Subject: Full flight simulator for our first airline customers

Hello,

We are a young company selling airliner training. Our first two simulators must be with the launch airline in 14 months, and then we expect to sell 12 a year. We need a full flight simulator: a two-pilot flight deck with an outside view, in a cab on a motion platform.

On top of its own structure the platform carries 3.1 t of crew, avionics, trim and wiring. From its middle position, one movement at a time, it should travel 0.9 m fore and aft and sideways, 0.8 m up and down, 20 degrees in roll and pitch and 25 degrees in yaw, each way. It should rise at 0.6 m/s. If the power fails, it must come down from any attitude within 25 seconds. Both pilots need a distant-focus picture at least 130 degrees wide and 25 high.

The training halls are dry and heated. Their boarding bridge meets the tail 2.9 m above the floor. Each offers 400 V three-phase at 32 A, and a 140 bar oil main with DN38 flanges to ISO 6162-1. Parked, the machine may stand 8 m high. The floor takes 25 t in all. Walkways, rails and ladders follow ISO 14122.

The main frame travels by sea, so it must pass the door of a high-cube container, 2,585 mm high and 2,340 mm wide. Lighter assemblies can go on open trucks.

Our maker is a steelwork and machine shop. Its crane lifts 2.5 t, and we have 40,000 euros for tooling in all. We aim for 1.1 million euros a machine, without avionics and host computers.

Please tell us plainly where you fall short.

Regards,
Head of Programmes

## Design

## What the numbers ask for

The payload of 3.1 t and about 9.8 t of platform, cab and display make 12.9 t to move. Raising that at 0.6 m/s takes 12,900 × 9.81 × 0.6 = 76 kW. The hardest cases for the drive are tilted corners of the range, where some legs push hard and others are pulled.

The bridge fixes the deck at 2.9 m. That leaves little room below for machinery that must also rise 1.6 m.

## Moving the platform

| Option | At the brief's limits | Verdict |
|---|---|---|
| Three upright legs | Heave, roll and pitch only | No surge, sway or yaw |
| Stacked slides, lift and gimbal | A 1.6 m lift ram is about 2 m long when closed; 0.7 m of frame leaves 0.2 m for the rest | Too tall |
| Six slanted legs, electric screws | 76 kW against 400 V × 32 A × √3 = 22 kVA | Needs a new supply |
| Six slanted legs, oil cylinders | Uses the oil main | Chosen |

Three feet stand on a 2,700 mm radius and three upper blocks on 2,100 mm, turned by 60 degrees. Each foot sends a leg to both neighbouring blocks. Parked, a leg measures 2,587 mm between joint centres and stands 37 degrees above the floor.

Heave sets the stroke. Going 0.8 m up from the middle lengthens each leg by 659 mm, so equal travel both ways is 1,320 mm. Two cushioned ends of about 70 mm bring that to 1,460. I choose 1,500.

## The legs

The bore is 115 mm and the rod 90 mm.

- **Push:** 10,387 mm² × 14 MPa = 145 kN.
- **Pull:** 4,025 mm² × 14 MPa = 56 kN.
- **Need:** level and parked, 12.9 t asks 35 kN of each leg. In the worst corner I estimate 100 kN of push and 51 kN of pull, still to be tested.
- **Buckling:** even if the whole 4,087 mm were rod, π²EI/L² gives 396 kN, 2.7 times the push.
- **Flow:** 600 mm/s × 10,387 mm² = 374 L/min, hence a 400 L/min servo valve.

Two tapered bronze sleeves carry the rod on oil, because a slanted leg sags on its bearing. The piston's rings cover rows of small holes one after another near each end of the barrel, which brakes the leg without a separate cushion.

Each joint is a cross block on four pins in 30212 taper roller bearings. With the leg square to its pins, two bearings share the push, 73 kN each against a static rating of 114 kN. When the leg swings aside, one bearing in the lugs also takes thrust along its pin; that case is still to be tested. Ring shims, ground at assembly, set their preload.

## Coming down without power

Without current, an abort valve on each leg shuts off the servo valve, feeds stored oil to the rod side and lets the other side out at 53 L/min. That draws the leg in at 85 mm/s, so 1,500 mm takes 17.6 s. Six full strokes need 36 L. The 88 L of accumulators, precharged to 70 bar, hold 88 × (1 − 71/141) = 44 L at 140 bar.

## A frame that passes a container door

The deck is 7,480 × 5,120 mm. In one piece it cannot ship, and halves of 3,740 mm fail too. Three modules, at most 2,560 mm wide, pass on edge. Splice plates 20 mm thick and M20 screws join them.

A ring of 200 × 200 × 8 box beams and two side trusses carry joists at 590 mm pitch. The walkway reaches 700 mm outside the frame, on the joists' ends, outriggers and struts.

## The picture

Collimation needs a mirror in front of both pilots. At 3.3 m radius it covers 3.3 × 2.62 × 1.98 = 17 m². In 10 mm glass that is 430 kg, in panels with visible seams. A moulded shell would use up the tooling money. I draw a bought aluminised film into a vacuum chamber of flat-cut ribs and rolled sheet. Its hems are only clamped, so it can be renewed.

Three projectors on the cab roof light a 1,750 mm radius acrylic screen from behind. Screen and mirror share one centre.

## Cab and controls

Steel posts carry aluminium skins on foam. The column loader gives 400 N m; a short two-handed pull of 330 N at 1.06 m needs 350. The pedal loaders give 100 N m, about 300 N at the tread and twice that briefly. The heaviest rudder cases must be tested against the aircraft's data.

## Pieces and how they are made

At 12 a year nothing repays dies or patterns. Shapes come from saw, laser and lathe, so sheets are flat, folded or rolled one way only. The halls are dry and heated, so most steel is just painted, blackened or zinc-plated.

| Family | Material | Process and what it asks |
|---|---|---|
| Lugs, forks, foot and block plates | S355 | Flame cut and welded; lugs and forks bored after cutting |
| Cross blocks, joint pins | 42CrMo4 | Blocks milled and bored; pins turned, hardened and ground |
| Barrel | S355 | Honed tube, drilled, honed again |
| Rod | Hardened shaft steel | Ground undersize for its chrome |
| Collars, head, cap, manifold | C45 | Turned or milled from bar |
| Sleeves | Phosphor bronze | Turned, ground |
| Frame beams and trusses | S355 | Sawn hollow sections, welded in one jig |
| Deck, rails, cab posts | S235 | Laser cut, sawn or bent |
| Skins, skirts, mirror chamber | Aluminium 5052 | Laser cut, folded or rolled |
| Screen | Acrylic | Drawn hot over a dome, the one large form |

Bought: valves, position probes, bearings, seals, accumulators, loaders, seats, projectors, film, guard locks.

## Hoses and cables

Each leg has DN25 pressure and return hoses and a DN6 drain, hung in loops to headers outside its swing. Cab cables cross an arch on the floor, hang in a loop and rise through a trunk in the deck. An air duct rises beside them.

## Assembly and service

Pads are anchored first, then feet, legs and upper blocks. The frame is bolted up on trestles and lifted on to dowels by a hired crane. Rails, walls, flight deck, racks, cab roof, screen, roof deck, mirror, hood and projectors follow; skirts go on last. A hatch beside the mirror gives access to the film. Four screws free the projector hood. Joint pins have a puller thread.

## Check against the brief

| Target | Verdict |
|---|---|
| 3.1 t payload | To be tested; level, a leg needs 35 of its 145 kN, but the estimated pull in the worst corner leaves only 10% in hand |
| Surge and sway 0.9 m | Met, 1.09 m |
| Heave 0.8 m | Met, 0.90 m up and 1.06 m down |
| Roll, pitch 20°; yaw 25° | Met, 26° and 31° |
| Rise at 0.6 m/s | **Missed**; the cylinders allow it, but near the top six legs draw about 1,900 L/min, which is 28 m/s in one DN38 main. The usual 6 m/s takes 38 × √(28/6) = 82 mm of bore: can the halls lay such mains, with pumps and hoses to match? |
| Down in 25 s | To be tested; 17.6 s by flow. Below 130 bar some attitudes may stall, so the stop loop opens there and starts the descent. The descent itself takes the store below 80 bar, so its pull must be worked out all the way down, and accumulators added or combined movements limited where it falls short |
| Picture 130° × 25° | To be tested; 150° × about 32° on the display's axis, but each pilot sits 520 mm beside it, so field and focus must be traced from both seats |
| Bridge at 2.9 m | Met, flush sill |
| 400 V, 32 A | Met, 50 A × 230 V = 11.5 of 22 kVA |
| Oil main, 140 bar, DN38 | Pressure and flange met; its flow is the miss above |
| 8 m parked | Met, 6.88 m |
| 25 t on the floor | To be tested; 16.3 + 3.1 = 19.4 t by estimate at rest, but an upward start above 0.4 g would pass 25 t, so the motion controls must limit it |
| ISO 14122 | **Missed**: about 500 mm in front of the roof ladder instead of 650; behind its rungs 176 mm to the wall instead of 200, and 116 mm at the eave instead of 150; ladder stiles that end 1,043 mm above the roof deck instead of 1,100; a 522 mm gap between the roof's rails instead of 500; about 210 mm open between the walkway rail's front end and the display instead of 120; and a tail gate that opens outward, because the walkway is narrower than its leaf. The ladder must stand further out on a wider starboard walkway, its stiles and the roof's middle rail rise, the walkway rails end within 120 mm of the display, and the gate open inward in two leaves, each with its own guard lock |
| Container door | To be tested; 2,560 mm on edge leaves only 25 mm for weld distortion and for whatever the module rolls in on. Both must be worked out, and the outer modules made narrower if they need more |
| 2.5 t crane | **Missed** at final assembly: each module is estimated under 1.9 t, but the joined frame goes on in one lift of about 5 t. Can a larger crane be hired for it? If not, the modules must be propped and joined on the upper blocks |
| Tooling, 1.1 million euros | Not costed; film mirror, flat-cut chamber and sawn sections serve them, but both sums must be worked out before release |
| First two in 14 months | Not proven; few special tools and bought valves help, but a dated plan with the suppliers' delivery times is still to be drawn up |

Other weak spots: the cushion holes raise the barrel's stress locally, so every leg is proof-tested to 700 bar. A valve stuck open into the worst corner may exceed that slightly, and the leg must then be inspected. That peak must be worked out, and the barrel and its tie rods strengthened to pass a proof test well above it, or it could burst. At 700 bar the platform also pulls at the rod's screwed ends with 4,025 mm² × 70 MPa − 145 kN = 137 kN; they are laid out for 56 kN, and must be strengthened too. The ladder has a fall arrester, but that does not cure its narrow space.

None of these changes is in the model that follows yet. Next:

1. Calculate and redraw barrels, tie rods, rod ends and descent; release waits for all four.
2. Redraw ladder, starboard walkway, rails and gate; release waits for these too.
3. Ask the buyer about the mains and the crane; only hoses and headers wait for the mains.
4. Work out both costs and the modules' room in the container door, and draw up the dated plan, before release.

design.py (build123d, millimetres) builds the pieces and their assembly, and ends with product, the parts list, where each made piece names the folder of its shop programs. Its other words: bodies: what moves as one, the first standing still; joins: how the copies of a body hold; joints: a tree, each at 0 in the pose drawn; stops: copies that meet at the end of a range; loops: pins that close a linkage; cables: drawn only; order: each copy with the way it comes from, and how far; show: about six seconds of the product at work; stands: false if it is held, hung or bolted down; mounted: what a wall, door or bench holds; yearly: how many are made in a year; spec: the ratings, loads, sizes and flows of such a product; drives: what moves each axis; tools: tool points with their payload. Part 1 of 7:

FILE: design.py
"""Airliner full flight simulator on a hydraulic six-leg motion base, parked. The nose points to -x, the port side to -y."""

import math

from build123d import *


def sin(degrees):
    return math.sin(math.radians(degrees))


def cos(degrees):
    return math.cos(math.radians(degrees))


def tan(degrees):
    return math.tan(math.radians(degrees))


def ring_of(radius, angles):
    return [(radius * cos(a), radius * sin(a)) for a in angles]


def corners(x, y):
    return [(x, y), (-x, y), (-x, -y), (x, -y)]


def box_section(w, h, wall):
    return {"type": "box", "w": w, "h": h, "wall": wall, "r": 2 * wall}


def tube_section(d, wall):
    return {"type": "tube", "d": d, "wall": wall}


# ---- Sizes ----

# Motion base: three feet, three upper blocks, and a leg from each foot to each neighbouring block
FOOT_ANGLES = (60, 180, 300)
BLOCK_ANGLES = (0, 120, 240)
FOOT_RADIUS, FOOT_SPREAD = 2700, 250  # spread: from the middle of a pair to each joint's centre
BLOCK_RADIUS, BLOCK_SPREAD = 2100, 220
STROKE = 1500
OIL_BAR = 140
PAD_Z = 150
FRAME_Z = 2200
DECK_Z = 2900
BRACKET_T = 30
LUG_HEIGHT = 200
LOWER_Z = PAD_Z + BRACKET_T + LUG_HEIGHT
UPPER_Z = FRAME_Z - 2 * BRACKET_T - LUG_HEIGHT

# Screw threads and heads
COARSE = {4: 0.7, 5: 0.8, 6: 1, 8: 1.25, 10: 1.5, 12: 1.75, 16: 2, 20: 2.5, 24: 3}
CLEARANCE = {4: 4.5, 5: 5.5, 6: 6.6, 8: 9, 10: 11, 12: 13.5, 16: 17.5, 20: 22, 24: 26}
CAP_HEADS = {4: (7, 3), 6: (10, 5), 8: (13, 6), 10: (16, 8), 12: (18, 10), 16: (24, 14), 20: (30, 17)}  # ISO 4762: across, key
DRILL_POINT = 118

# Universal joints: a cross block between two lugs and a fork, on four pins in taper roller bearings
CROSS_W, CROSS_T = 200, 150
ROLLER_BORE, ROLLER_OD, ROLLER_T, CONE_W, CUP_W = 60, 110, 23.75, 22, 19  # ISO 355 bearing 30212
CUP_SEAT = 63  # from the joint's centre
CUP_RELIEF_D, CUP_RELIEF = 92, 3
LIP_D, LIP_W = 90, 12  # DIN 3760 seal 90 x 110 x 12
GREASE_WAY = 8
LUG_GAP, LUG_T, LUG_R = 204, 30, 80
LUG_OUT = LUG_GAP / 2 + LUG_T
LUG_TOE, LUG_HEEL = -20, 170  # the lug leans toward its leg
CHEEK_NECK, CHEEK_BLEND = 90, 25  # the neck passes the lug at every combination of strokes
GUSSET_T, GUSSET_REACH, GUSSET_HEIGHT, GUSSET_BACK, GUSSET_NOSE = 15, 75, 115, 60, 12
PIN_D, PIN_FLANGE_D, PIN_FLANGE_T = LIP_D - 0.06, 140, 14
SHIM_T = 2
JOURNAL_D = ROLLER_BORE - 0.01  # h6: the cone that sets the preload slides on, and the pin is drawn without it
PIN_SHANK = LUG_OUT + SHIM_T - CUP_SEAT - ROLLER_T
PIN_SCREWS = ring_of(58, range(0, 360, 60))  # M12, class 10.9, 110 N m: 55 kN of preload each
FORK_THROAT, BRIDGE_W, BRIDGE_L = 175, 170, 290
FORK_BACK = FORK_THROAT + BRACKET_T
PILOT_D, PILOT_L = 80, 8
FORK_SCREW_D, FORK_SCREWS = 16, corners(60, 60)

# Servo cylinder, 115 H8 bore and 90 h6 rod
BORE, ROD_D, ROD_BORE, ROD_SEAT = 115, 90, 28, 30
BARREL, BARREL_FIT = tube_section(147, 16), 146
ROD = tube_section(ROD_D, (ROD_D - ROD_BORE) / 2)
CHROME = 0.04
ROD_CORE_D = ROD_D - 2 * CHROME  # as ground; the chrome brings it to size
LEAD_L, LEAD_ANGLE = 4, 30  # lead-ins for the seals and piston rings
LEAD = 2 * LEAD_L * tan(LEAD_ANGLE)
END_W, TIE_D, TIE_IN, TIE_OUT = 180, 20, 30, 24
TIES = corners(68, 68)
CAP_L, SPIGOT_L, SPIGOT_D = 100, 18, BORE - 0.08  # H8/f7
RING_CORD, RING_GROOVE_W, RING_GROOVE_DEEP, SPIGOT_GROOVE_Z = 3.5, 5, 2.8, 6
PROBE_POCKET_D, PROBE_POCKET_L, PROBE_THREAD, PROBE_PITCH, PROBE_THREAD_L, PROBE_D, PROBE_L = 64, 70, 18, 1.5, 22, 10, 1620
PROBE_OUTLET, PROBE_OUTLET_Z = 16, 45  # cable gland M16 x 1.5
COLLAR_L, COLLAR_STEP, COLLAR_FACE, COLLAR_BORE = 140, 20, 110, BARREL_FIT + 0.05
CHAMBER_D, CHAMBER_FROM, CHAMBER_TO = 158, 37, 119
COLLAR_GROOVES = (28, 126)
# Cushion holes: from the barrel's end, diameter, number. All are narrower than a piston ring
CAP_CUSHION = ((18.5, 2, 1), (27, 2.5, 1), (31, 2.5, 1), (37, 2.5, 1), (44, 2.5, 1), (52, 2.5, 2), (61, 2.5, 2), (70, 2.5, 3), (79, 2.5, 4), (87, 2.5, 8), (94, 2.5, 12))
HEAD_CUSHION = ((18.5, 1.1, 1), (26, 1.2, 1), (29, 1.2, 1), (33, 1.2, 1), (38, 1.2, 1), (44, 1.5, 1), (51, 1.5, 1), (59, 2, 1), (68, 2, 1), (78, 2, 1), (87, 2.5, 8), (94, 2.5, 8))
CUSHION_MOUTH, CUSHION_MOUTH_L, CUSHION_STAGGER, HONED_BORE = 4, 10, 68, BORE + 0.05
PISTON_L, PISTON_D, NOSE_D, HEEL_D, NOSE_L, PISTON_BORE = 144, BORE - 1, 60, BORE - 4, 21, 14  # only its rings touch the bore
PISTON_RINGS = (25, 37, 104, 116)  # the far pair never passes a cushion hole
PISTON_RING_W, PISTON_RING_ID, PISTON_GROOVE_D = 3, 108, 107.4
MAGNET_SEAT, MAGNET_BORE, MAGNET_T, MAGNET_Z = 35, 13.5, 13, 5
CIRCLIP_GROOVE, CIRCLIP_SLOT, CIRCLIP_T, CIRCLIP_B, CIRCLIP_LUG, CIRCLIP_HOLE, CIRCLIP_GAP = 37, 1.6, 1.5, 3.4, 5.4, 2.5, 6.8  # DIN 472 35 x 1.5
STUD_D, STUD_PITCH, STUD_L, STUD_RELIEF_D, STUD_RELIEF_L = 36, 3, 45, 31.5, 6  # rod ends M36 x 3, tapped from the jig
STUD_GROOVE_Z, STUD_TIP, STUD_PILOT_D = 66, 78, ROD_SEAT - 0.06
ROD_PIN_D, ROD_PIN_DEEP, ROD_PIN_AT, SPANNER_PINS = 12, 9, 20, ring_of(37, range(0, 360, 90))  # both rod ends are tightened to 900 N m: 125 kN of preload against 56 kN of pull
FACE_RING_CORD, FACE_RING_DEEP = 3, 2.3
HEAD_D, HEAD_L, HEAD_CHAMBER = 160, 260, 94
SLEEVE_SEAT, SLEEVE_L, INNER_SLEEVE_L, SLEEVE_MOUTH, SLEEVE_BORE, SLEEVE_LAND = 98, 100, 92, ROD_D + 0.1, ROD_D + 0.05, 14
SLEEVE_DRAIN_Z, SLEEVE_GROOVE_W, SLEEVE_GROOVE_DEEP = 62, 6, 1
SNAP_GROOVE, SNAP_SLOT, SNAP_T, SNAP_B = 100.8, 2.2, 2, 3.25  # snap ring SB 98
GLAND_L, GLAND_BORE, GLAND_POCKET = 48, ROD_D + 0.4, SPIGOT_L + 0.2
U_CUP_OD, U_CUP_H, U_CUP_SPAN, WIPER_OD, WIPER_H = 105, 10, (22, 33), 100, 7
ROD_FLANGE_D, ROD_FLANGE_T = 200, 35
BARREL_L = STROKE + PISTON_L - 2 * (COLLAR_STEP - SPIGOT_L)
BARREL_FIT_L = COLLAR_L - COLLAR_STEP + 3
COLLAR_Z = FORK_BACK + CAP_L  # this and the next: along the leg, from the lower joint's centre
PISTON_Z = COLLAR_Z + SPIGOT_L
HEAD_Z = COLLAR_Z + BARREL_L + 2 * COLLAR_STEP
GLAND_Z = HEAD_Z + HEAD_L
TIE_L = GLAND_Z + GLAND_L + TIE_OUT - COLLAR_Z + TIE_IN
LEG_PLAN = (BLOCK_RADIUS * cos(60) + BLOCK_SPREAD * sin(60) - FOOT_RADIUS, BLOCK_RADIUS * sin(60) - BLOCK_SPREAD * cos(60) - FOOT_SPREAD)
LEG_L = math.hypot(*LEG_PLAN, UPPER_Z - LOWER_Z)
ROD_L = LEG_L - FORK_BACK - ROD_FLANGE_T - PISTON_Z - PISTON_L

# Valve gear on the underside of each leg
MANIFOLD_W, MANIFOLD_L, MANIFOLD_H, GALLERY_Y, GALLERY_D, PORT_Z = 160, 148, 75, 30, 17.5, 66
MANIFOLD_SCREWS = [(x, z) for x in (-62, 62) for z in (12, 122)]


def valve_face(*spots):
    """Places of ISO 4401-07 as the manifold's x and z, with port A over the collar's port. Seen from the valve, the standard's x runs to the right and its y down."""
    return [(69.9 / 2 - y, PORT_Z + (x - 34.1)) for x, y in spots]


VALVE_SCREWS = valve_face((0, 0), (101.6, 0), (101.6, 69.9), (0, 69.9))  # F1 to F4
VALVE_SIDE_SCREWS = valve_face((34.1, -1.6), (50, 71.5))  # F5, F6
VALVE_PINS = valve_face((76.6, 0), (18.3, 69.9))  # G1, G2
VALVE_PORTS = dict(zip("PTAB", valve_face((50, 14.3), (18.3, 14.3), (34.1, 55.6), (65.9, 55.6))))  # the valves are piloted from P and T, and need no X and Y
VALVE_W, VALVE_L, VALVE_FOOT, ABORT_H = 92, 132, 44, 50
HOSE_PORTS = {"P": (50, 95, 90), "T": (25, 37, 42)}  # y and z, a spanner's jaw apart, and z of the drilling behind
PORT, PORT_PITCH, PORT_L = 33, 2, 18  # ISO 9974-1 M33 x 2
SMALL_PORT, SMALL_PITCH, SMALL_PORT_L = 14, 1.5, 11  # ISO 9974-1 M14 x 1.5
SENSOR_PORT, FEED_X, FEED_Y = 20, 50, 45
SPOT_FACES, SPOT = {PORT: 48, SENSOR_PORT: 29, PROBE_THREAD: 48, SMALL_PORT: 23}, 1  # ISO 9974-1: the stud's captive seal bears on a spot face; their diameters, and depth
ADAPTER, SMALL_ADAPTER = (36, 2, 28, 12), (14, 1.5, 16, 8)  # ISO 8434-1 28 L and 8 L: the nut's thread and pitch, the adapter's height, and how far the nut goes on
PORT_RING_BORE, PORT_RING_SEAT = 22, 28.5
HOSE_D, HOSE_END_L, SMALL_HOSE_D, SMALL_END_L, SENSOR_L = 38, 80, 12, 44, 60
PIPE, UNION_L, UNION_STOP = tube_section(30, 4), 44, 16
PIPE_L = HEAD_Z - COLLAR_L - COLLAR_Z - MANIFOLD_L - 2 * (UNION_STOP - SPOT)

# Feet and floor pads
FOOT_D, FOOT_INSET = 840, 30
FOOT_BOLTS = ring_of(380, (0, 30, 90, 150, 180, 210, 270, 330))
PAD_T = 25
PAD_BEAM = box_section(100, 100, 6)
REAR_PAD_X, REAR_PAD_Y = (600, 2500), (1350, 2750)
FRONT_PAD_W = 1000
SHOE_W, SHOE_L, SHOE_OUT = 260, 180, 80
FOOT_TIES, PACKER = (-95, 95), (320, 500)  # two ties under each foot, and the plate that is grouted under them
ANCHOR_D, SMALL_ANCHOR_D = 30, 16
ANCHORS = [(x, SHOE_OUT / 2) for x in (-80, 80)]

# Upper blocks
BLOCK_W, BLOCK_L, BLOCK_CORNER = 480, 640, 25
BLOCK_BOLTS = [*corners(203, 275), *corners(203, 38)]
BLOCK_DOWELS, DOWEL_D, DOWEL_L = corners(203, 155)[::2], 20, 50

# Oil headers, accumulators and floor gear
HEADER_L, HEADER_W, HEADER_H, HEADER_BORE, HEADER_GAP = 400, 100, 125, 25, 260
HEADER_PORTS, MAIN_PORTS = [(HEADER_L + s * HEADER_GAP) / 2 for s in (-1, 1)], (60, 250, 330)
HEADER_SCREWS = [(155, -32), (155, 32)]
MAINS_BORE, MAINS_HOSE_D, MAINS_END_L = 38, 54, 130
MAINS_FLANGE, MAINS_SCREWS = (94, 83, 16), corners(34.95, 17.85)  # ISO 6162-1 DN38
CHECK_T = 45
PAD_BOTTLES = (820, 1460)  # midway between the two accumulators on a rear pad
LEG_HEADERS = (-1450, 720)  # outward and along from each foot: beyond the legs' swing, and far enough for the hoses' bends
BOTTLE_D, BOTTLE_NECK, SHORT_BOTTLE, LONG_BOTTLE = 220, 70, 600, 1150
YOKE_Z, YOKE_T, YOKE_RIM, YOKE_POST, YOKE_POST_Y = 620, 10, 25, box_section(60, 60, 3), 120
SKID_X, SKID_Y, SKID_W, SKID_L, SKID_NOSE, SKID_T, SADDLE_H, BOTTLE_Z = -2790, -950, 660, 1300, 420, 20, 315, 180  # x and y: between the ports of its accumulators
SKID_TAB, SKID_TABS_X = (140, SKID_W - 2 * PAD_BEAM["w"]), (-280, -780)
BAND_W, BAND_T, BAND_SCREWS = 30, 8, [(0, -35), (0, 35)]
MAINS_AT, MAINS_PLATE = (2150, 620), (500, 460)
FOOT_BOX, FOOT_BOX_SCREWS = (160, 120, 75), [(-95, 0), (95, 0)]
REAR_BOX_AT, FRONT_BOX_AT = (2250, 1650), (-420, 380)
FLOOR_BOX_AT, FLOOR_BOX, FLOOR_BOX_FOOT = (3470, 930), (250, 200, 380), (350, 200)
STOP_POST_AT, STOP_POST_H, STOP_POST_FOOT = (6300, 2600), 1200, (200, 200)  # 1 m clear of all that the platform sweeps
ARCH_X, ARCH_Z, ARCH_R, ARCH_W, ARCH_T = 2200, 1290, 200, 300, 4
ARCH_POST, ARCH_FOOT = box_section(100, 100, 4), (500, 400)

# Platform frame: a ring and a triangle of beams, two side trusses, joists and deck
MID_X, BAY, BAYS = -290, 1180, 5
STATIONS = [MID_X + (k - BAYS / 2) * BAY for k in range(BAYS + 1)]
END_STATIONS = [(k - 1.5) * BAY for k in range(4)]
OUTRIGGERS_Y = [END_STATIONS[0] + k * BAY / 2 for k in range(7)]  # as close as the joists; the middle one lies under the seam
FRAME_OVER = 90  # beyond the last station
FRAME_HALF_L, FRAME_HALF_W = BAYS * BAY / 2 + FRAME_OVER, END_STATIONS[-1] + FRAME_OVER
OVERHANG, CORNER_CUT = 700, 280
DECK_HALF_L, DECK_HALF_W = FRAME_HALF_L + OVERHANG, FRAME_HALF_W + OVERHANG
BEAM, CHORD, BRACE, JOIST, STRUT = box_section(200, 200, 8), box_section(100, 100, 5), box_section(80, 80, 4), box_section(60, 100, 4), box_section(40, 40, 3)
DECK_T, DECK_SEAM, WEB_T, WEB_HOLE = 3, 2, 8, 200
BEAM_Z, BEAM_TOP = FRAME_Z + BEAM["h"] / 2, FRAME_Z + BEAM["h"]
JOIST_BOTTOM = DECK_Z - DECK_T - JOIST["h"]
CHORD_BOTTOM = JOIST_BOTTOM - CHORD["h"]
SILL_Y = FRAME_HALF_W - BEAM["w"] / 2
GIRDERS = (STATIONS[2], STATIONS[5] - BAY / 2)  # over the side blocks and over the rear block
SPAR_Y = (1500, 135)
BRACE_ANGLE, STRUT_ANGLE, STRUT_RISE = 10, 36, 350
FASCIA = {"type": "angle", "w": 60, "h": 250, "wall": 6}
FASCIA_Z = 2750
GATE_SILL = {**FASCIA, "h": DECK_Z - FASCIA_Z}  # level with the deck under the gate
DUCT_X, DUCT_D, LOOM_X, LOOM_D = STATIONS[3] + BAY / 4, 273, STATIONS[3] + 3 * BAY / 4 - 50, 219
DUCT, LOOM = tube_section(DUCT_D, 3), tube_section(LOOM_D, 3)

# The frame travels as three modules of 2560 or less, on edge; walls, roof, rails and ladder unbolt from it
DECK_EDGES = [MID_X + k * BAY for k in range(-2, 3)]
SPLITS = DECK_EDGES[1::2]
SPLICE_T = 20
SPLICE = [(-165, 0), (95, 0), (95, 80), (165, 130), (165, 200), (110, 270), (110, JOIST_BOTTOM - FRAME_Z), (-110, JOIST_BOTTOM - FRAME_Z), (-110, 270), (-165, 200)]  # outward, up
SPLICE_SCREWS = [(-132, 35), (-132, 165), (132, 165), *[(s * 78, z) for s in (-1, 1) for z in (235, 545)]]
SPAR_SPLICE, SPAR_SCREWS = corners(125, 165), corners(70, 132)
LIFTING_PAD, LIFTING_Y = (60, 25), 1885  # tapped M20 for the riggers' eyes, four to a module
CLEAT_W, CLEAT_T, CLEAT_PAD_W, SEAT_T = 40, 12, 36, 20
RAIL_FOOT, RAIL_FOOT_SCREWS = (-65, 65, -24, 66), [(-45, 40), (45, 40)]
FOOT_TOP = DECK_Z + SEAT_T + CLEAT_T

# Skirts
SKIRT_T, SKIRT_GAP, SKIRT_LAP, SKIRT_FOOT_Z, SKIRT_SCREW_IN = 2, 4, 40, 2250, 45
SKIRT_TOP_SCREW_Z, SKIRT_FOOT_SCREW_Z = FASCIA_Z + 22, FRAME_Z + 24
OPEN_BAYS = (2, 4)

# Guard rails
TOP_RAIL, MID_RAIL, POST, POST_OVER = tube_section(42.4, 2.6), tube_section(33.7, 2.6), box_section(50, 50, 3), 30
RAIL_IN = FASCIA["wall"] + POST["w"] / 2  # from the fascia's face to the rail's centre
RAIL_Z, MID_RAIL_Z, RAIL_BEND, RAIL_FRONT, RAIL_SPLICE = 4000, 3500, 400, -1150, 2400
RAIL_Y, RAIL_X = DECK_HALF_W - RAIL_IN, MID_X + DECK_HALF_L - RAIL_IN
RAIL_STAY_ANGLE = 30

# Gate and door: two self-closing hinges, a stop and a spring-locked guard lock each
KNUCKLE_D, KNUCKLE_L, HINGE_PIN, HINGE_TAB, HINGE_IN, HINGE_SWING = 30, 40, 16, 25, 11, 90  # the axis lies HINGE_IN behind the leaf's face
CLOSER_D, CLOSER_L = 26, 70  # the barrel of a hinge's closing spring
GATE_H, GATE_BEND, GATE_GAP, GATE_HINGES, GATE_LOCK_Z, LOCK_STILE_L = 850, 100, 30, (120, 730), 3750, 200
GATE_W = BAY - 3 * POST["w"] - 2 * HINGE_TAB - GATE_GAP - MID_RAIL["d"] / 2
STOP_W, STOP_T = HINGE_TAB + POST["w"] - HINGE_IN, 10
LOCK, LOCK_REACH, SWITCH_SCREWS, TAPPED_PAD = (70, 30, 36), 70, [(-50, 0), (50, 0)], (124, 30, 10)
TONGUE, TONGUE_PLAY, BRIDGE_SWITCH, BRIDGE_SWITCH_Z = (24, 4, 26), 2.5, (70, 26, 20), 3090
GATE_CABLE_X, GATE_CABLE_Y, GATE_CABLE_HOLE = (2708, RAIL_X - 20), 700, 30

# Cab: a welded frame with sandwich walls and roof
CAB_HALF, CAB_TOP, CAB_FRONT, CAB_REAR, SKIN = 1850, 5520, -1180, 2790, 2
WALL_FROM, WALL_TO, WALL_RECESS, COVER_BEND = -600, 2300, 60, 3
PILLAR_CREASE, PILLAR_SHOULDER, PILLAR_END, PILLAR_BEND = 2620, 1770, 1690, 5
STUD, EAVE, RAFTER = box_section(60, 60, 3), box_section(120, 100, 3), box_section(60, 100, 3)
STUD_Y, STUD_X = CAB_HALF - WALL_RECESS - SKIN - STUD["w"] / 2, CAB_REAR - SKIN - STUD["w"] / 2
WALL_W = (WALL_TO - WALL_FROM) / 2
CORE_GAP, ROOF_CORE_T = 2, 40
CAB_POSTS_X = (CAB_FRONT + STUD["w"] / 2, WALL_FROM, WALL_FROM + WALL_W, WALL_TO)
EAVE_Z = CAB_TOP - EAVE["h"]
LINER_Y = STUD_Y - STUD["w"] / 2
DOOR_POST_Y, DOOR_TOP, DOOR_W, DOOR_T, DOOR_SHEET, DOOR_SILL = 450, 5100, 786, 58, 1.5, 12
DOOR_HINGES, DOOR_LOCK_Z, DOOR_STOP_X, JAMB_W = (300, 1900), 4400, STATIONS[-1] - BAY / 2, 95
LEDGE_Z, HATCH_Z, GRILLE_Z, GRILLE_W, GRILLE_H = 4450, (4700, 5180), (3060, 5300), 1160, 150
SIGN_Z, SIGN_SCREWS = 5300, [(-150, 0), (150, 0)]
ESCAPE_BOX, ESCAPE_AT, ESCAPE_SCREWS = (380, 450, 120), (740, 3500), corners(205, 180)
RELEASE_Z, RELEASE_HOLE, BOWDEN_D = 4150, (505, 4290, 12), 6
LAMP_Z, LAMP_X = 5310, -200  # in the cab and on the flight deck
BULKHEAD_T, PASSAGE_HALF, PASSAGE_TOP, HEAD_PADS_Z = 3, 500, 4900, (5040, 5290)
CABLE_HOLE = 60
CLINCH_D = 8.7  # shank of a self-clinching nut M6

# Roof deck, its rail and ladder
ROOF_Z, ROOF_FRONT, ROOF_REAR, ROOF_CORNER = 5640, -490, 2085, 250
ROOF_EDGE, BEARER = {"type": "angle", "w": 100, "h": 170, "wall": 4}, box_section(60, 120, 3)
ROOF_HALF = CAB_HALF - SKIN
ROOF_DECK_Z = ROOF_Z + ROOF_EDGE["wall"] + STUD["h"] + DECK_T
ROOF_STRIP, PROJECTOR_BEAM = 614, box_section(60, 120, 4)
ROOF_RAIL_Z, ROOF_MID_RAIL_Z, ROOF_RAIL_BEND = 6820, 6260, 200
ROOF_POSTS_X, ROOF_POSTS_Y = (760, 1650), (520, 1560)
LADDER_X, LADDER_W, LADDER_Y, LADDER_TOP, RUNGS, RUNG_PITCH, STILE = 120, 500, 1983, 6750, 10, 279, box_section(40, 30, 3)
ARREST_RAIL, ARREST_OFF, ARREST_BRACKETS, JAW_T = (30, 40, 3300), 80, (150, 1150, 2150, 3150), 4
ROOF_CLEATS_X = (250, 1000, 1750)
ROOF_GATE_W, ROOF_GATE_H, ROOF_GATE_HINGES, KEEPER_W = 580, ROOF_RAIL_Z - ROOF_MID_RAIL_Z, (110, 480), 50

DISPLAY_X, SPHERE_Z, END_RIB_R, CHAMBER_R, FIELD, GORES = -690, 5250, 3115, 3430, 150, 10
GORE_ANGLE = FIELD / GORES
MIRROR_Z, MIRROR_R, FILM_TOP, FILM_ROOM = 5500, 3300, 5280, 30  # mirror and screen are spheres about one centre; the field is 15 degrees up and 23 down
MIRROR_RISE = MIRROR_Z - SPHERE_Z
CHAMBER_Z, CHAMBER_TOP, RIB_T, RIM_T, TOP_RIM_T, GORE_T, GORE_R = 3300, 5320, 6, 4, 8, 4, 3370
CLAMP_W, CLAMP_T, BAR_W, BAR_T, BAR_PITCH, FILM_RAIL_H, FILM_RAIL_T = 24, 4, CHAMBER_TOP - FILM_TOP, 8, 2.5, 100, 10  # the film pulls 7 N/mm; the pitch is in degrees
HEM_PLAY, CLAMP_HOLE_D = 3, 7  # the film's hems are punched so much wider than their screws; the side clamp's holes are ISO 273 coarse for M6
HEM_GAP = 4  # the top hem ends so far under the hood's flange
CLAMP_SCREWS = [(r, z + MIRROR_RISE) for r, z in ring_of(MIRROR_R - CLAMP_W / 2, [-5 - k * BAR_PITCH for k in range(15)])]
SEAM_LIP, SEAM_SCREWS = 30, ring_of(CHAMBER_R + 10, range(0, -35, -4))
DOUBLER_R, DOUBLER_SPAN, DOUBLER_T, DOUBLER_SCREWS = (3200, 3420), (3300, 3720), 10, [spot for r in (3240, 3330) for spot in ring_of(r, (-30, -34))]
RIB_FOOT, RIB_SCREWS, RIB_GUSSET_R, RIB_GUSSET_T = (2465, 3060), [(2505, 3110), (2505, 3250), (2595, 3180)], 2625, 10  # radius and height
ACCESS_AT, ACCESS, ACCESS_LAP, CLOSURE_LAP = (2270, 4100), (500, 900), 40, 50  # the way in to mirror and screen, on the starboard side
ACCESS_SCREWS = [(s * (ACCESS[0] + ACCESS_LAP) / 2, z) for s in (-1, 1) for z in (-400, 0, 400)]
RIM_IN, PLINTH_R, PLINTH_T, PLINTH_FLANGE, PLINTH_FLANGE_T = 2300, 2420, 3, (2320, 2460), 8
PLINTH_ANGLE, STUB_ANGLE, PLINTH_GAP = 35, 5, 0.3  # the stubs stand on the middle module
HOOD_FOOT_R, HOOD_Z, CROWN_R, CROWN_Z = 3170, 5980, 260, 6480
HOOD_R = ROOF_HALF / sin(FIELD / 2)
HOOD_RIB_W, HOOD_RIB_T, HOOD_RIB_SHORT, HOOD_FOOT_SCREWS = 40, 4, 180, ring_of(CHAMBER_R - 20, (-11, -4, 4, 11))
GABLE_SCREWS = [(r, CHAMBER_TOP - CLOSURE_LAP / 2) for r in (2000, 2450, 2900)]
PORTAL_SCREW_X, PORTAL_SCREWS = CAB_FRONT + 28, [((k + 0.5) * (EAVE_Z - DECK_Z) / 5, 0) for k in range(5)]
STAY, STAY_ENDS, STAY_OVER = box_section(30, 30, 2), ((3130, 5290), (1990, 4770)), 15  # its upper end reaches past its bolt
TOWER_TOP, TOWER_STEP, TOWER_BACK, TOWER_WAIST = 6880, 6090, 0, (-420, 600)
PROJECTOR_HOOD_R = 1150
VENT_W, VENT_OPENING, VENT_SCREWS, FAN_H, FAN_AT, INLET_AT = 300, 270, corners(165, 120), 220, (-440, 1400), (450, 280)  # 0.3 m3/s carry the projectors' 4500 W at 12 K
STIFFENER, STIFFENERS_AT, TOWER_FOOT, TOWER_FOOT_T, TOWER_FOOT_PADS, TOWER_PADS_X = box_section(40, 40, 3), (60, 480, 900), (40, 1100, 0, 60), 6, (150, 570, 990), (-1050, -200)
SCREEN_R, SCREEN_T, SCREEN_SIDE_T, SCREEN_SPAN, SCREEN_SEAM, SCREEN_RIM_W, SCREEN_RIM_T = 1750, 7, 6, (4810, 5970), 720, 50, 6  # at the mirror's focus for the pilots' eyes
SCREEN_BRACKET_T, SCREEN_BRACKET_IN, BRACKET_RIB_Y, BRACKET_RIB_W, SCREEN_PADS_Z, GLUE_LINE = 10, 1540, 1600, 80, (4870, 5105, 5340), 0.1
SCREEN_BRACKET_OUT, SCREEN_PAD_Y = LINER_Y - 3, LINER_Y - TAPPED_PAD[1] / 2  # the screen is lowered between the eaves
PROJECTOR, PROJECTOR_X, PROJECTOR_PITCH, PROJECTOR_SCREWS = (600, 330, 520), -120, 350, corners(330, 120)
LENS_DIP, LENS_TOE = 20, 35
TRACK = {"type": "rect", "w": 50, "h": 12}

RACK_W, RACK_D, RACK_H, RACK_T, RACK_OPENING, RACK_Y = 500, 330, 900, 3, 450, 1520
RACKS_X, CONSOLE_X, UNIT_T, RACK_BASE_T = (360, 970, 1580), 2300, 4, 6
RACK_SCREWS = corners(272, 125)
WALL_TRACKS, SHORT_TRACK_L, SHORT_TRACK_MID = ((64, 888), (892, 2660)), 618, 350  # each reaches from joist to joist of one module
CAGE_W, CAGE_H, CAGE_DEEP, CAGE_Z, CAGE_SCREWS = 482.6, 266, 200, 680, corners(232.5, 95.25)  # IEC 60297, 6U
CARD_H, CARD_L, CARD_T, CARD_PLAY = 233.35, 160, 1.6, 0.2  # IEC 60297 double Eurocard
PLUG_AT = (5.3, 47.6)  # pin a1 of its DIN 41612 plug
CARD_SLOTS = [k * 16 * 5.08 for k in range(-2, 3)]
CARD_BAR_SCREWS = [(x, 124) for x in (-190, 190)]
SUPPLY_SCREWS = [(-170, 0), (170, 0)]
CONSOLE_PATH = [(-RACK_D / 2, 0), (-RACK_D / 2, 750), (RACK_D / 2 - 70, 1130), (RACK_D / 2, 1130), (RACK_D / 2, 0)]
DISPLAY_SCREWS, CONSOLE_DISPLAY, CONSOLE_STOP = [(-110, 0), (110, 0)], (0, 320), (0, 90)
SEAT_SCREWS, SMALL_SCREWS, CREW_Y, JUMP_X = corners(150, 285), [(-100, 0), (100, 0)], 850, 620
COVER_W, COVER_H, COVER_L = 300, 70, 1300
AIR_GRILLE_T, AIR_SLOT, AIR_SLOT_PITCH, AIR_SLOTS = 8, 12, 20, 13
EARTH_AT, FLOOR_EARTH = (300, -760), (-420, 930)

# Flight deck: a faceted shell on a raised floor
FLOOR_Z, FLOOR_T, FLOOR_BEARER, FLOOR_BEARERS_X, FLOOR_BEARER_L = 3150, 10, box_section(80, 240, 6), (MID_X, STATIONS[2], SPLITS[0] - 41), 1860
FLOOR_SCREWS = [(x, y) for x in FLOOR_BEARERS_X for y in (240, 870)]
HATCH_Y, HATCH_OPENING, HATCH, HATCH_SCREWS = 790, (240, 330), (320, 370), [(-140, 0), (140, 0)]
SHAKER_AT, ACCELEROMETER_AT = (-160, 760), (-145, 590)
NOSE, SHOULDER, HAUNCH = (-2100, 0), (-1780, 950), (-10, 1300)
SHELL_TIERS = [(FLOOR_Z, 0, 0), (3940, 0, 0), (4720, 520, 260), (4950, 900, 560)]  # height, and how far the nose and the side have drawn in
WINDOW_RIM, WINDOW_LAP, PANE_T = 65, 25, 3
PILOT_X, PILOT_Y, FLOOR_SPEAKERS = -790, 520, [(-220, 1080), (-950, 980)]
SEAT_TRAVEL, SEAT_SHIFT, SEAT_SLIDER, SEAT_PILLAR, SEAT_WAY = 350, 220, 260, 200, (300, 40)
ARM, ARM_PIVOT, ARM_TAIL, ARM_Y, ARM_STOP_D = (400, 44, 44), (265, 680), 35, 220, 16
SEAT_TRACK_X, SEAT_TRACK_SCREWS = PILOT_X + SEAT_TRAVEL / 2, [*corners(340, 120), (20, 170), (20, -170)]
PANEL_X, PANEL_HALF, PANEL_TOP, FOOT_WELL, DISPLAYS_Z, DISPLAYS_Y = -1560, 940, 4040, (270, 3745), 3870, (125, 370, 690)
PEDESTAL_W, PEDESTAL_PATH, THROTTLE_X, PILOT_STOP_X, RADIO_X = 380, [(-540, 0), (-540, 480), (-1500, 480), (-1500, 0)], -1190, -968, -745
QUADRANT_CASE, LEVERS_Y, LEVER, LEVER_Z, LEVER_SWING = (310, 260, 110), (-90, -30, 30, 90), (24, 8, 205), 55, 25
PANEL_UNIT_SCREWS, OVERHEAD_X, CHEEK_GLAND_Z = [(-170, 0), (170, 0)], -560, 200
CABIN_FAN, CABIN_FAN_X, CABIN_FAN_SCREWS = (200, 100), -930, corners(115, 80)

# Flight controls, each on the flange of its loader
COLUMN_X, COLUMN_Z, COLUMN_L, COLUMN_FOOT, COLUMN_SWING, WHEEL_Z, WHEEL_SWING = -1250, 3020, 1080, 50, 12, 4080, 85
TORQUE_TUBE, TORQUE_HALF, COLUMN, BRACKET_W, MOUNT_T = tube_section(50, 4), 640, box_section(70, 70, 3), 220, 10
COLUMN_SLOT, SHIELD_R, SHIELD_T, SHIELD_ANGLE, SHIELD_W, COLUMN_GLAND = (160, 150), 137, 3, 100, 144, 60
BIG_LOADER, SMALL_LOADER, OUTPUT_D, OUTPUT_T, OUTPUT_SCREWS = (150, 260), (100, 110), 104, 14, ring_of(41, (0, 180))
TUBE_SCREWS = ring_of(41, range(0, 360, 60))
BUSH_D, BUSH_L, BUSH_FLANGE, BUSH_Y = 58, 25, 4, TORQUE_HALF - 30
LOADER_Y = -TORQUE_HALF - MOUNT_T - OUTPUT_T - BIG_LOADER[1]
PEDAL_X, PEDAL_Z, PEDAL_DROP, PEDAL_AFT, PEDAL_T, PEDAL_RAKE, PEDAL_SWING = -1645, 3660, 330, 40, 8, 75, 18  # each pedal hangs on its own loader, and travels 100 each way
STAND_W, STAND_T, STAND_FOOT_T, STAND_SCREWS = 130, 25, 6, corners(110, 50)
TREAD, TREAD_SCREWS, BRAKE_H, BRAKE_PIVOT, BRAKE_SWING = (120, 80, 6), corners(30, 25)[::2], 24, (-50, 0, 14), 12
HORNS, HORN_PATH, HORN_BEND = {"type": "round", "d": 25}, [(-90, -150, 0), (50, -150, 0), (50, 150, 0), (-90, 150, 0)], 70

# Hoses and cables: diameters and ways. Those that hang from a leg are (outward, along, height) from the middle of its foot's two joints, the others (x, y, z)
EARTH_D, SIGNAL_D, CORD_D, BUS_D, MAINS_D, AIR_D = 7, 8, 12, 16, 32, 250
HOSE_LEAD, HOSE_RISE = 180, 350  # from a hose end to the first knee, level and upright; DN25 hose bends to R 300 at the least
LEG_HOSE_WAYS = {
    (-1, "P"): [(-800, -230, 590), (-1480, -500, 880)],
    (-1, "T"): [(-750, -280, 470), (-1420, -560, 630)],
    (1, "P"): [(80, 1820, 270), (-880, 1430, 440), (-1200, 1110, 800)],
    (1, "T"): [(160, 2080, 270), (-810, 1400, 610), (-1050, 1120, 780)]}
FEED_WAYS = {
    (0, "P"): [(1510, 870, 540), (1380, 890, 10)],
    (0, "T"): [(1850, 1020, 540), (1740, 1140, 10)],
    (1, "P"): [(1270, 510, 540), (1150, 500, 20), (-450, 310, 20), (-830, 170, 60)],
    (1, "T"): [(1270, 300, 540), (1070, 380, 20), (410, 160, 20), (-1150, 100, 20)],
    (2, "P"): [(1760, 290, 550), (1610, -190, 10)],
    (2, "T"): [(1780, -90, 540), (1720, -210, 30)]}
BOTTLE_WAYS = {
    0: [(190, 1660, 50), (150, 2040, 20), (-330, 2300, 20), (-550, 1780, 20)],
    1: [(-2140, -990, 20), (-1420, -1180, 20)],
    2: [(70, -1490, 20), (-590, -540, 20), (360, -820, 20)]}
DRAIN_WAYS = {
    (0, -1): [(-630, -950, 170), (-960, 570, 170), (-1440, 570, 170)],
    (0, 1): [(-480, 710, 10), (-760, 600, 10), (-770, 1510, 70)],
    (1, -1): [(-540, -810, 160), (-890, -510, 10), (-1470, 1520, 60)],
    (1, 1): [(-680, 760, 170), (-910, 1070, 10), (-250, 580, 10)],
    (2, -1): [(-600, -680, 10), (-1670, 40, 10), (-1200, 60, 10)],
    (2, 1): [(-760, 750, 40), (-1040, 610, 10), (-1520, 1340, 10)]}
DUMP_WAYS = {
    0: [(970, 1350, 350), (250, 1350, 190)],
    1: [(-4380, -900, 110), (-2150, -710, 120)],
    2: [(960, -1320, 340), (970, -1210, 230)]}
COIL_WAYS = {
    0: [(1900, 1590, 160), (2000, 1620, 220)],
    1: [(-3100, -560, 160), (-2400, -560, 160), (-2220, -560, 285)],
    2: [(1250, -1530, 160), (1660, -1520, 170)]}
BUS_WAYS = {
    0: [(3080, 1350, 80), (3120, 1200, 90)],
    1: [(-1910, -480, 10), (-1290, 50, 10), (230, -170, 10), (2480, -420, 10), (3090, 640, 10)],
    2: [(2400, -1000, 10), (2870, -40, 10), (3220, 630, 10)]}
SIGNAL_WAYS = {
    (0, -1): [(-340, -560, 120), (-20, -860, 190), (0, -1230, 180)],
    (0, 1): [(-510, 470, 160), (-360, -1030, 180)],
    (1, -1): [(-480, -590, 10), (-750, -450, 10), (-620, -170, 10)],
    (1, 1): [(-350, 510, 230), (-440, 250, 250), (-120, 140, 20)],
    (2, -1): [(160, -520, 170), (490, 20, 160), (-120, 900, 170)],
    (2, 1): [(-290, 390, 170), (-370, 1200, 160)]}
DUCT_WAY = [(-270, 1050), (-1790, 1680), (-2300, 2790), (-1500, 3310), (-300, 3500)]
WALL_X = 4800  # where hoses and cables leave for the pump room and the cabinets
LOOM_STRANDS = [(MAINS_D, -45, 50), (MAINS_D, 45, 50), (BUS_D, 0, -55), (BUS_D, -40, -45), (CORD_D, 0, 5)]  # diameter, and place in the trunk

# ---- Features that many pieces share ----

X, Y, Z = Vector(1, 0, 0), Vector(0, 1, 0), Vector(0, 0, 1)
UP = (Align.CENTER, Align.CENTER, Align.MIN)
DOWN = (Align.CENTER, Align.CENTER, Align.MAX)
SIDES = (-1, 1)  # port, starboard


def frame(origin, z=Z, x=None):
    """A place whose z axis, and x axis if it matters, point the given ways."""
    return Plane(origin=origin, x_dir=x, z_dir=z).location


def point(place, *local):
    return (place * Pos(*local)).position


def heading(place, way):
    return point(place, *way) - place.position


def hole(at, along, d, depth, **more):
    return {"at": tuple(at), "along": tuple(along), "d": d, "depth": depth, **more}


def tapped(at, along, size, deep, pitch=None):
    """A thread, with its core hole drilled three pitches further."""
    pitch = pitch or COARSE[size]
    return hole(at, along, round(size - pitch + 0.01, 1), deep + 3 * pitch, tap=size, tap_depth=deep, pitch=pitch)


def faced_port(at, along, size, stud_length, pitch):
    """An oil port: its spot face and its thread."""
    return [hole(at, along, SPOT_FACES[size], SPOT, angle=180), tapped(at, along, size, stud_length + SPOT + 1, pitch)]


def bored(d, t):
    """An H7 seat on the origin, through a plate."""
    return hole((0, 0, t), -Z, d, t, bore=d)


def tapped_through(spots, t, size):
    return [tapped((x, y, t), -Z, size, t + 2 * COARSE[size]) for x, y in spots]


def drill(holes):
    """Cuts a table of holes from the part in hand: each with its drill's point, a thread at its major diameter."""
    cutters = []
    for h in holes:
        r, plane = h["d"] / 2, Plane(h["at"], z_dir=h["along"])
        wide, deep = h.get("tap") or h.get("ream"), h.get("tap_depth", h["depth"] - 0.5)
        mouth = [(wide / 2, 0), (wide / 2, deep), (r, deep)] if wide else [(r, 0)]
        if "countersink" in h:
            mouth = [(h["countersink"] / 2, 0), (r, h["countersink"] / 2 - r)]
        outline = [(0, 0), *mouth, (r, h["depth"]), (0, h["depth"] + r / tan(h.get("angle", DRILL_POINT) / 2))]
        cutters.append(plane * Solid.revolve(Face(Wire.make_polygon([(a, 0, b) for a, b in outline])), 360, Axis.Z))
    for cutter in cutters:
        add(cutter, mode=Mode.SUBTRACT)


def half_section(outline):
    """The sketch of a turned shape, from (diameter, z) corners."""
    with BuildSketch(Plane.XZ) as sketch:
        Polygon(*[(d / 2, z) for d, z in outline], align=None)
    return sketch.sketch


def profile(section, plane=Plane.YZ):
    """The sketch of a stock section."""
    with BuildSketch(plane) as sketch:
        w, h, wall = (section.get(size) for size in ("w", "h", "wall"))
        if section["type"] == "box":
            RectangleRounded(w, h, section["r"])
            RectangleRounded(w - 2 * wall, h - 2 * wall, section["r"] - wall, mode=Mode.SUBTRACT)
        elif section["type"] == "angle":
            Polygon((0, 0), (w, 0), (w, wall), (wall, wall), (wall, h), (0, h), align=None)
        elif section["type"] == "rect":
            Rectangle(w, h)
        else:
            Circle(section["d"] / 2)
            if wall:
                Circle(section["d"] / 2 - wall, mode=Mode.SUBTRACT)
    return sketch.sketch


def sawn(section, length, start=0, end=0, holes=()):
    """A length of stock along x from the origin, with its ends mitred about z, and its holes."""
    spare = 500
    with BuildPart() as bar:
        extrude(profile(section, Plane.YZ.offset(-spare)), length + 2 * spare, dir=X)
        split(bisect_by=Plane((0, 0, 0), z_dir=(1, -tan(start), 0)), keep=Keep.TOP)
        split(bisect_by=Plane((length, 0, 0), z_dir=(1, -tan(end), 0)), keep=Keep.BOTTOM)
        drill(holes)
    return bar.part


def bent(section, path, radius):
    """Tube or rod bent through the corners of a path that starts along x."""
    with BuildPart() as tube:
        with BuildLine() as line:
            FilletPolyline(*path, radius=radius)
        sweep(profile(section, Plane(path[0], z_dir=X)), line.line)
    return tube.part


def plate(outline, t, bores=(), holes=()):
    """A flat plate on z = 0. bores: (x, y, d) cut with the outline; holes: drilled afterwards."""
    with BuildPart() as sheet:
        with BuildSketch():
            Polygon(*outline, align=None)
            for x, y, d in bores:
                with Locations((x, y)):
                    Circle(d / 2, mode=Mode.SUBTRACT)
        extrude(amount=t, dir=Z)
        drill(holes)
    return sheet.part


def disc(d, t, bores):
    with BuildPart() as sheet:
        Cylinder(d / 2, t, align=UP)
        for x, y, bore in bores:
            with Locations((x, y)):
                Hole(bore / 2)
    return sheet.part


def clear(spots, size=8):
    return [(x, y, CLEARANCE[size]) for x, y in spots]


def oblong(x0, x1, y0, y1):
    return [(x0, y0), (x1, y0), (x1, y1), (x0, y1)]


def cap_screw(d, length):
    across, key = CAP_HEADS[d]
    with BuildPart() as screw:
        Cylinder(d / 2, length, align=DOWN)
        Cylinder(across / 2, d, align=UP)
        with BuildSketch(Plane.XY.offset(d)):
            RegularPolygon(key / 2, 6, major_radius=False)
        extrude(amount=-0.55 * d, mode=Mode.SUBTRACT)
    return screw.part


def button_screw(length):
    with BuildPart() as screw:
        revolve(half_section([(0, -length), (6, -length), (6, 0), (10.5, 0), (10.5, 0.5), (8, 2.3), (4.6, 3.3), (0, 3.3)]), Axis.Z)
        extrude(hexagon(4, 3.3), -2, mode=Mode.SUBTRACT)
    return screw.part


def grommet(d, t, lip=5):
    """It lines a hole of this diameter in a sheet that lies below z = 0."""
    wall, flange_t = 2.5, 2
    with BuildPart() as ring:
        with Locations((0, 0, flange_t / 2), (0, 0, -t - flange_t / 2)):
            Cylinder((d + lip) / 2, flange_t)
        chamfer(ring.edges(), 0.3 * flange_t)
        Cylinder(d / 2, t, align=DOWN)
        Hole(d / 2 - wall)
        chamfer(ring.edges().filter_by(GeomType.CIRCLE).filter_by(lambda edge: abs(edge.radius - d / 2 + wall) < 0.01), 0.2 * flange_t)
    return ring.part


def hexagon(across_flats, z=0):
    with BuildSketch(Plane.XY.offset(z)) as sketch:
        RegularPolygon(across_flats / 2, 6, major_radius=False)
    return sketch.sketch


def o_ring(bore, cord):
    with BuildPart() as ring:
        Torus((bore + cord) / 2, cord / 2)
    return ring.part


# ---- Pieces ----

LUG_HOLES = [bored(LIP_D, LUG_T), *tapped_through([(y, -x) for x, y in PIN_SCREWS], LUG_T, 12)]

def make_lug():
    with BuildPart() as lug:
        with BuildSketch():
            with BuildLine():
                toe, heel = Vector(LUG_TOE, -LUG_HEIGHT), Vector(-LUG_HEEL, -LUG_HEIGHT)
                front, back = [(foot.normalized() * LUG_R).rotate(Axis.Z, way * math.degrees(math.acos(LUG_R / foot.length))) for foot, way in ((toe, 1), (heel, -1))]
                Polyline(back, heel, toe, front)
                ThreePointArc(front, (0, LUG_R), back)
            make_face()
        extrude(amount=LUG_T, dir=Z)
        drill(LUG_HOLES)
    return lug.part


def make_lug_gusset():
    return plate([(0, 0), (GUSSET_REACH, 0), (GUSSET_REACH, GUSSET_NOSE), (GUSSET_NOSE, GUSSET_HEIGHT), (0, GUSSET_HEIGHT)], GUSSET_T)


def make_fork_cheek():
    with BuildPart() as cheek:
        with BuildSketch() as outline:
            Circle(LUG_R)
            Rectangle(CHEEK_NECK, FORK_THROAT, align=(Align.CENTER, Align.MIN))
            fillet(outline.vertices().filter_by_position(Axis.Y, 1, LUG_R), CHEEK_BLEND)
        extrude(amount=LUG_T)
        drill(LUG_HOLES)
    return cheek.part


BRIDGE_HOLES = [bored(PILOT_D, BRACKET_T), *[hole((x, y, BRACKET_T), -Z, CLEARANCE[FORK_SCREW_D], BRACKET_T + 5) for x, y in FORK_SCREWS]]


def make_fork_bridge():
    return plate(corners(BRIDGE_W / 2, BRIDGE_L / 2), BRACKET_T, holes=BRIDGE_HOLES)


CUP_SEAT_D = ROLLER_OD - 0.04  # P7
CUP_BORE = [(ROLLER_OD + 2, CROSS_W / 2), (CUP_SEAT_D, CROSS_W / 2 - 1), (CUP_SEAT_D, CUP_SEAT), (CUP_RELIEF_D, CUP_SEAT), (CUP_RELIEF_D, CUP_SEAT - CUP_RELIEF)]
CROSS_HOLES = [*[hole(way * (CUP_SEAT - CUP_RELIEF), -way, GREASE_WAY, CUP_SEAT) for way in (X, -X, Y, -Y)],
               hole((0, 0, -CROSS_T / 2), Z, GREASE_WAY, CROSS_T / 2), tapped((0, 0, -CROSS_T / 2), Z, 10, 8, 1)]


def make_cross_block():
    with BuildPart() as cross:
        Box(CROSS_W, CROSS_W, CROSS_T)
        seat = revolve(half_section([(0, CROSS_W / 2), *CUP_BORE, (0, CUP_SEAT - CUP_RELIEF)]), Axis.Z, mode=Mode.PRIVATE)
        with Locations(*[frame((0, 0, 0), way, Z) for way in (X, -X, Y, -Y)]):
            add(seat, mode=Mode.SUBTRACT)
        drill(CROSS_HOLES)
    return cross.part


def pin_outline(stock=0):
    """Journal, seal land and flange, from the tip; stock is left on the ground faces."""
    tip, journal, land = -PIN_SHANK - CONE_W, JOURNAL_D + 2 * stock, PIN_D + 2 * stock
    return [(journal - 2, tip), (journal, tip + 1), (journal, -PIN_SHANK), (land - 2, -PIN_SHANK), (land, -PIN_SHANK + 3), (land, 0),
            (PIN_FLANGE_D, 0), (PIN_FLANGE_D, PIN_FLANGE_T - 2), (PIN_FLANGE_D - 4, PIN_FLANGE_T)]


PIN_HOLES = [*[hole((x, y, PIN_FLANGE_T), -Z, CLEARANCE[12], PIN_FLANGE_T + 2) for x, y in PIN_SCREWS], tapped((0, 0, PIN_FLANGE_T), -Z, 16, 24)]


def make_joint_pin():
    """The thread in its middle takes a puller."""
    with BuildPart() as pin:
        revolve(half_section([(0, -PIN_SHANK - CONE_W), *pin_outline(), (0, PIN_FLANGE_T)]), Axis.Z)
        drill(PIN_HOLES)
    return pin.part


def pin_shim(t):
    return disc(PIN_FLANGE_D, t, [(0, 0, LIP_D + 1), *clear(PIN_SCREWS, 12)])


def make_pin_shim():
    """Ground to the gap that is measured at assembly, which sets the preload of the two bearings."""
    return pin_shim(SHIM_T)


def make_bearing_cup():
    with BuildPart() as cup:
        revolve(half_section([(91, 0), (ROLLER_OD - 3, 0), (ROLLER_OD, 1.5), (ROLLER_OD, CUP_W), (101, CUP_W)]), Axis.Z)
    return cup.part


def make_bearing_cone():
    low = ROLLER_T - CONE_W
    with BuildPart() as cone:
        revolve(half_section([(ROLLER_BORE, low), (72, low), (72, 3.8), (92.9, 3.8), (100.1, 17.5), (84, 20), (84, ROLLER_T), (ROLLER_BORE + 4, ROLLER_T), (ROLLER_BORE, ROLLER_T - 2)]), Axis.Z)
    return cone.part


def make_joint_seal():
    with BuildPart() as seal:
        revolve(half_section([(95, 0), (ROLLER_OD, 0), (ROLLER_OD, LIP_W), (105, LIP_W), (105, 3.4), (97, 3.4), (97, 11), (95, 11), (PIN_D, 8.6), (95, 3.4)]), Axis.Z)
    return seal.part


def make_grease_nipple():
    with BuildPart() as nipple:
        revolve(half_section([(0, -5.5), (10, -5.5), (10, 0), (5, 0), (5, 5.8), (6.5, 6.8), (6.5, 7.9), (3.2, 10.5), (0, 10.5)]), Axis.Z)
        extrude(hexagon(11), 3)
    return nipple.part


def spigot(z, way):
    """The outline of an end piece's spigot from its root at z, with its lead-in."""
    return [(SPIGOT_D, z), (SPIGOT_D, z + way * (SPIGOT_L - 2)), (SPIGOT_D - 2, z + way * SPIGOT_L)]


def spigot_groove(z, way):
    return (BORE - 2 * RING_GROOVE_DEEP, z + way * SPIGOT_GROOVE_Z, z + way * (SPIGOT_GROOVE_Z + RING_GROOVE_W))


def groove(rows, open_to):
    """Cuts grooves (floor's diameter, from, to) that are open toward the given diameter."""
    for d, z0, z1 in rows:
        revolve(half_section(oblong(d, open_to, z0, z1)), Axis.Z, mode=Mode.SUBTRACT)


def pilot(z, way):
    return [(PILOT_D - 0.04, z), (PILOT_D - 0.04, z + way * (PILOT_L - 1)), (PILOT_D - 2, z + way * PILOT_L)]


CAP_HOLES = [*[tapped((x, y, 0), Z, FORK_SCREW_D, 30) for x, y in FORK_SCREWS],
             *[tapped((x, y, CAP_L), -Z, TIE_D, TIE_IN + 5) for x, y in TIES],
             hole((-END_W / 2, 0, PROBE_OUTLET_Z), X, PROBE_OUTLET - 1.5, (END_W - PROBE_POCKET_D) / 2 + 5, tap=PROBE_OUTLET, pitch=1.5, tap_depth=12),
             hole((0, 0, PROBE_POCKET_L), Z, SPOT_FACES[PROBE_THREAD], SPOT, angle=180),
             hole((0, 0, PROBE_POCKET_L), Z, PROBE_THREAD - PROBE_PITCH, CAP_L + SPIGOT_L - PROBE_POCKET_L + 5, tap=PROBE_THREAD, pitch=PROBE_PITCH, tap_depth=PROBE_THREAD_L + 3)]


def make_cap_end():
    with BuildPart() as cap:
        Box(END_W, END_W, CAP_L, align=UP)
        revolve(half_section([(0, -PILOT_L), *pilot(0, -1)[::-1], *spigot(CAP_L, 1), (0, CAP_L + SPIGOT_L)]), Axis.Z)
        groove([spigot_groove(CAP_L, 1)], BORE)
        with Locations((0, 0, PROBE_POCKET_L)):
            Cylinder(PROBE_POCKET_D / 2, PROBE_POCKET_L + PILOT_L, align=DOWN, mode=Mode.SUBTRACT)
        drill(CAP_HOLES)
    return cap.part


COLLAR_SOCKET = [(COLLAR_BORE + 2, COLLAR_L), (COLLAR_BORE, COLLAR_L - 2), (COLLAR_BORE, COLLAR_STEP), (BORE, COLLAR_STEP), (BORE, 2), (BORE + 2, 0)]
COLLAR_RECESSES = [(CHAMBER_D, CHAMBER_FROM, CHAMBER_TO), *[(BARREL_FIT + 2 * RING_GROOVE_DEEP, z, z + RING_GROOVE_W) for z in COLLAR_GROOVES]]
COLLAR_HOLES = [*[hole((x, y, COLLAR_L), -Z, CLEARANCE[TIE_D], COLLAR_L + 5) for x, y in TIES],
                *[tapped((x, COLLAR_FACE, z), -Y, 10, 19) for x, z in MANIFOLD_SCREWS],
                hole((0, COLLAR_FACE, PORT_Z), -Y, GALLERY_D, COLLAR_FACE - CHAMBER_D / 2 + 5)]


def make_port_collar():
    """Holds the barrel's end, and gathers the oil of its cushion holes."""
    with BuildPart() as collar:
        with BuildSketch():
            Polygon(*oblong(-END_W / 2, END_W / 2, -END_W / 2, COLLAR_FACE), align=None)
        extrude(amount=COLLAR_L)
        revolve(half_section([(0, COLLAR_L), *COLLAR_SOCKET, (0, 0)]), Axis.Z, mode=Mode.SUBTRACT)
        groove(COLLAR_RECESSES, BORE)
        drill(COLLAR_HOLES)
    return collar.part


def cushion_hole(x, angle, d):
    """A countersunk mouth, and from its floor the orifice."""
    out, r = Vector(0, cos(angle), sin(angle)), BARREL["d"] / 2
    return [hole(X * x + out * r, -out, CUSHION_MOUTH, CUSHION_MOUTH_L, countersink=CUSHION_MOUTH + 2), hole(X * x + out * (r - CUSHION_MOUTH_L), -out, d, BARREL["wall"] - CUSHION_MOUTH_L + 1)]


CUSHION_HOLES = [h for rows, end, way in ((CAP_CUSHION, 0, 1), (HEAD_CUSHION, BARREL_L, -1)) for row, (x, d, count) in enumerate(rows) for k in range(count)
                 for h in cushion_hole(end + way * x, (row + 0.5) * CUSHION_STAGGER + k * 360 / count, d)]
BARREL_ENDS = (0, BARREL_L - BARREL_FIT_L)


def lead_ins(d, length, way=-1):
    """The tapers at both ends of a bar, as (diameter, place) from the end inward; way is 1 in a bore."""
    return [[(d + way * LEAD, end), (d, end + inward * LEAD_L)] for end, inward in ((0, 1), (length, -1))]


def taper(rows, open_to):
    """Cuts lead-ins from a bar along x."""
    for (d0, x0), (d1, x1) in rows:
        revolve(half_section([(d0, x0), (d1, x1), (open_to, x1), (open_to, x0)]).rotate(Axis.Y, 90), Axis.X, mode=Mode.SUBTRACT)


def make_barrel():
    """Honed tube, ground where the collars seal, and honed again over its holes. The piston's rings pass them one by one, which brakes it from 600 to 60 mm/s or less.

    The head end holds the whole thrust on the rod's side, at 350 to 460 bar under the platform's weight. It is proof-tested to 700 bar.
    """
    with BuildPart() as barrel:
        add(sawn(BARREL, BARREL_L))
        for x in BARREL_ENDS:
            extrude(profile(tube_section(BARREL_FIT + 4, 2), Plane.YZ.offset(x)), BARREL_FIT_L, dir=X, mode=Mode.SUBTRACT)
        taper(lead_ins(BARREL_FIT, BARREL_L), END_W)
        taper(lead_ins(BORE, BARREL_L, 1), ROD_D)
        drill(CUSHION_HOLES)
    return barrel.part


ROD_HOLES = [h for at, way in (((0, 0, 0), X), ((ROD_L, 0, 0), -X))
             for h in (hole(at, way, ROD_SEAT - 0.5, STUD_TIP + 10, ream=ROD_SEAT), tapped(at, way, STUD_D, STUD_L + 5, STUD_PITCH))]
ROD_HOLES += [hole((ROD_L - ROD_PIN_AT, y, z), (0, -y, -z), ROD_PIN_D, ROD_PIN_DEEP, countersink=ROD_PIN_D + 3) for y, z in ring_of(ROD_D / 2, range(45, 360, 90))]


def make_piston_rod():
    """Hardened hollow bar, drawn without its chrome; the probe reaches into it. A pin spanner holds it by four holes that stay outside the wiper; the seals pass them on a fitting sleeve."""
    with BuildPart() as rod:
        add(sawn(tube_section(ROD_CORE_D, (ROD_CORE_D - ROD_BORE) / 2), ROD_L, holes=ROD_HOLES))
        taper(lead_ins(ROD_CORE_D, ROD_L), BORE)
    return rod.part


def rod_stud(z):
    """The outline from the face that the rod bears on: the thread, and a pilot that seals in the rod's bore."""
    return [(STUD_D, z), (STUD_D, z + STUD_L - 2), (STUD_D - 4, z + STUD_L), (STUD_PILOT_D, z + STUD_L), (STUD_PILOT_D, z + STUD_TIP - 2), (STUD_PILOT_D - 2, z + STUD_TIP)]


def stud_grooves(z):
    return [(STUD_RELIEF_D, z, z + STUD_RELIEF_L), (ROD_SEAT - 2 * RING_GROOVE_DEEP, z + STUD_GROOVE_Z, z + STUD_GROOVE_Z + RING_GROOVE_W)]


PISTON_OUTLINE = [(NOSE_D - 2, 0), (NOSE_D, 1), (NOSE_D, NOSE_L), (PISTON_D - 2, NOSE_L), (PISTON_D, NOSE_L + 1), (PISTON_D, PISTON_L - NOSE_L - 1),
                  (PISTON_D - 2, PISTON_L - NOSE_L), (HEEL_D, PISTON_L - NOSE_L), (HEEL_D, PISTON_L - 1), (HEEL_D - 2, PISTON_L)]
PISTON_GROOVES = [(PISTON_GROOVE_D, z, z + PISTON_RING_W + 0.05) for z in PISTON_RINGS]
MAGNET_POCKET = [(MAGNET_SEAT, 0), (MAGNET_SEAT, MAGNET_Z + MAGNET_T), (PISTON_BORE, MAGNET_Z + MAGNET_T)]
MAGNET_GROOVE = (CIRCLIP_GROOVE, MAGNET_Z - CIRCLIP_SLOT, MAGNET_Z)
PISTON_HOLES = [hole((x, y, NOSE_L), Z, 10, 15) for x, y in SPANNER_PINS]
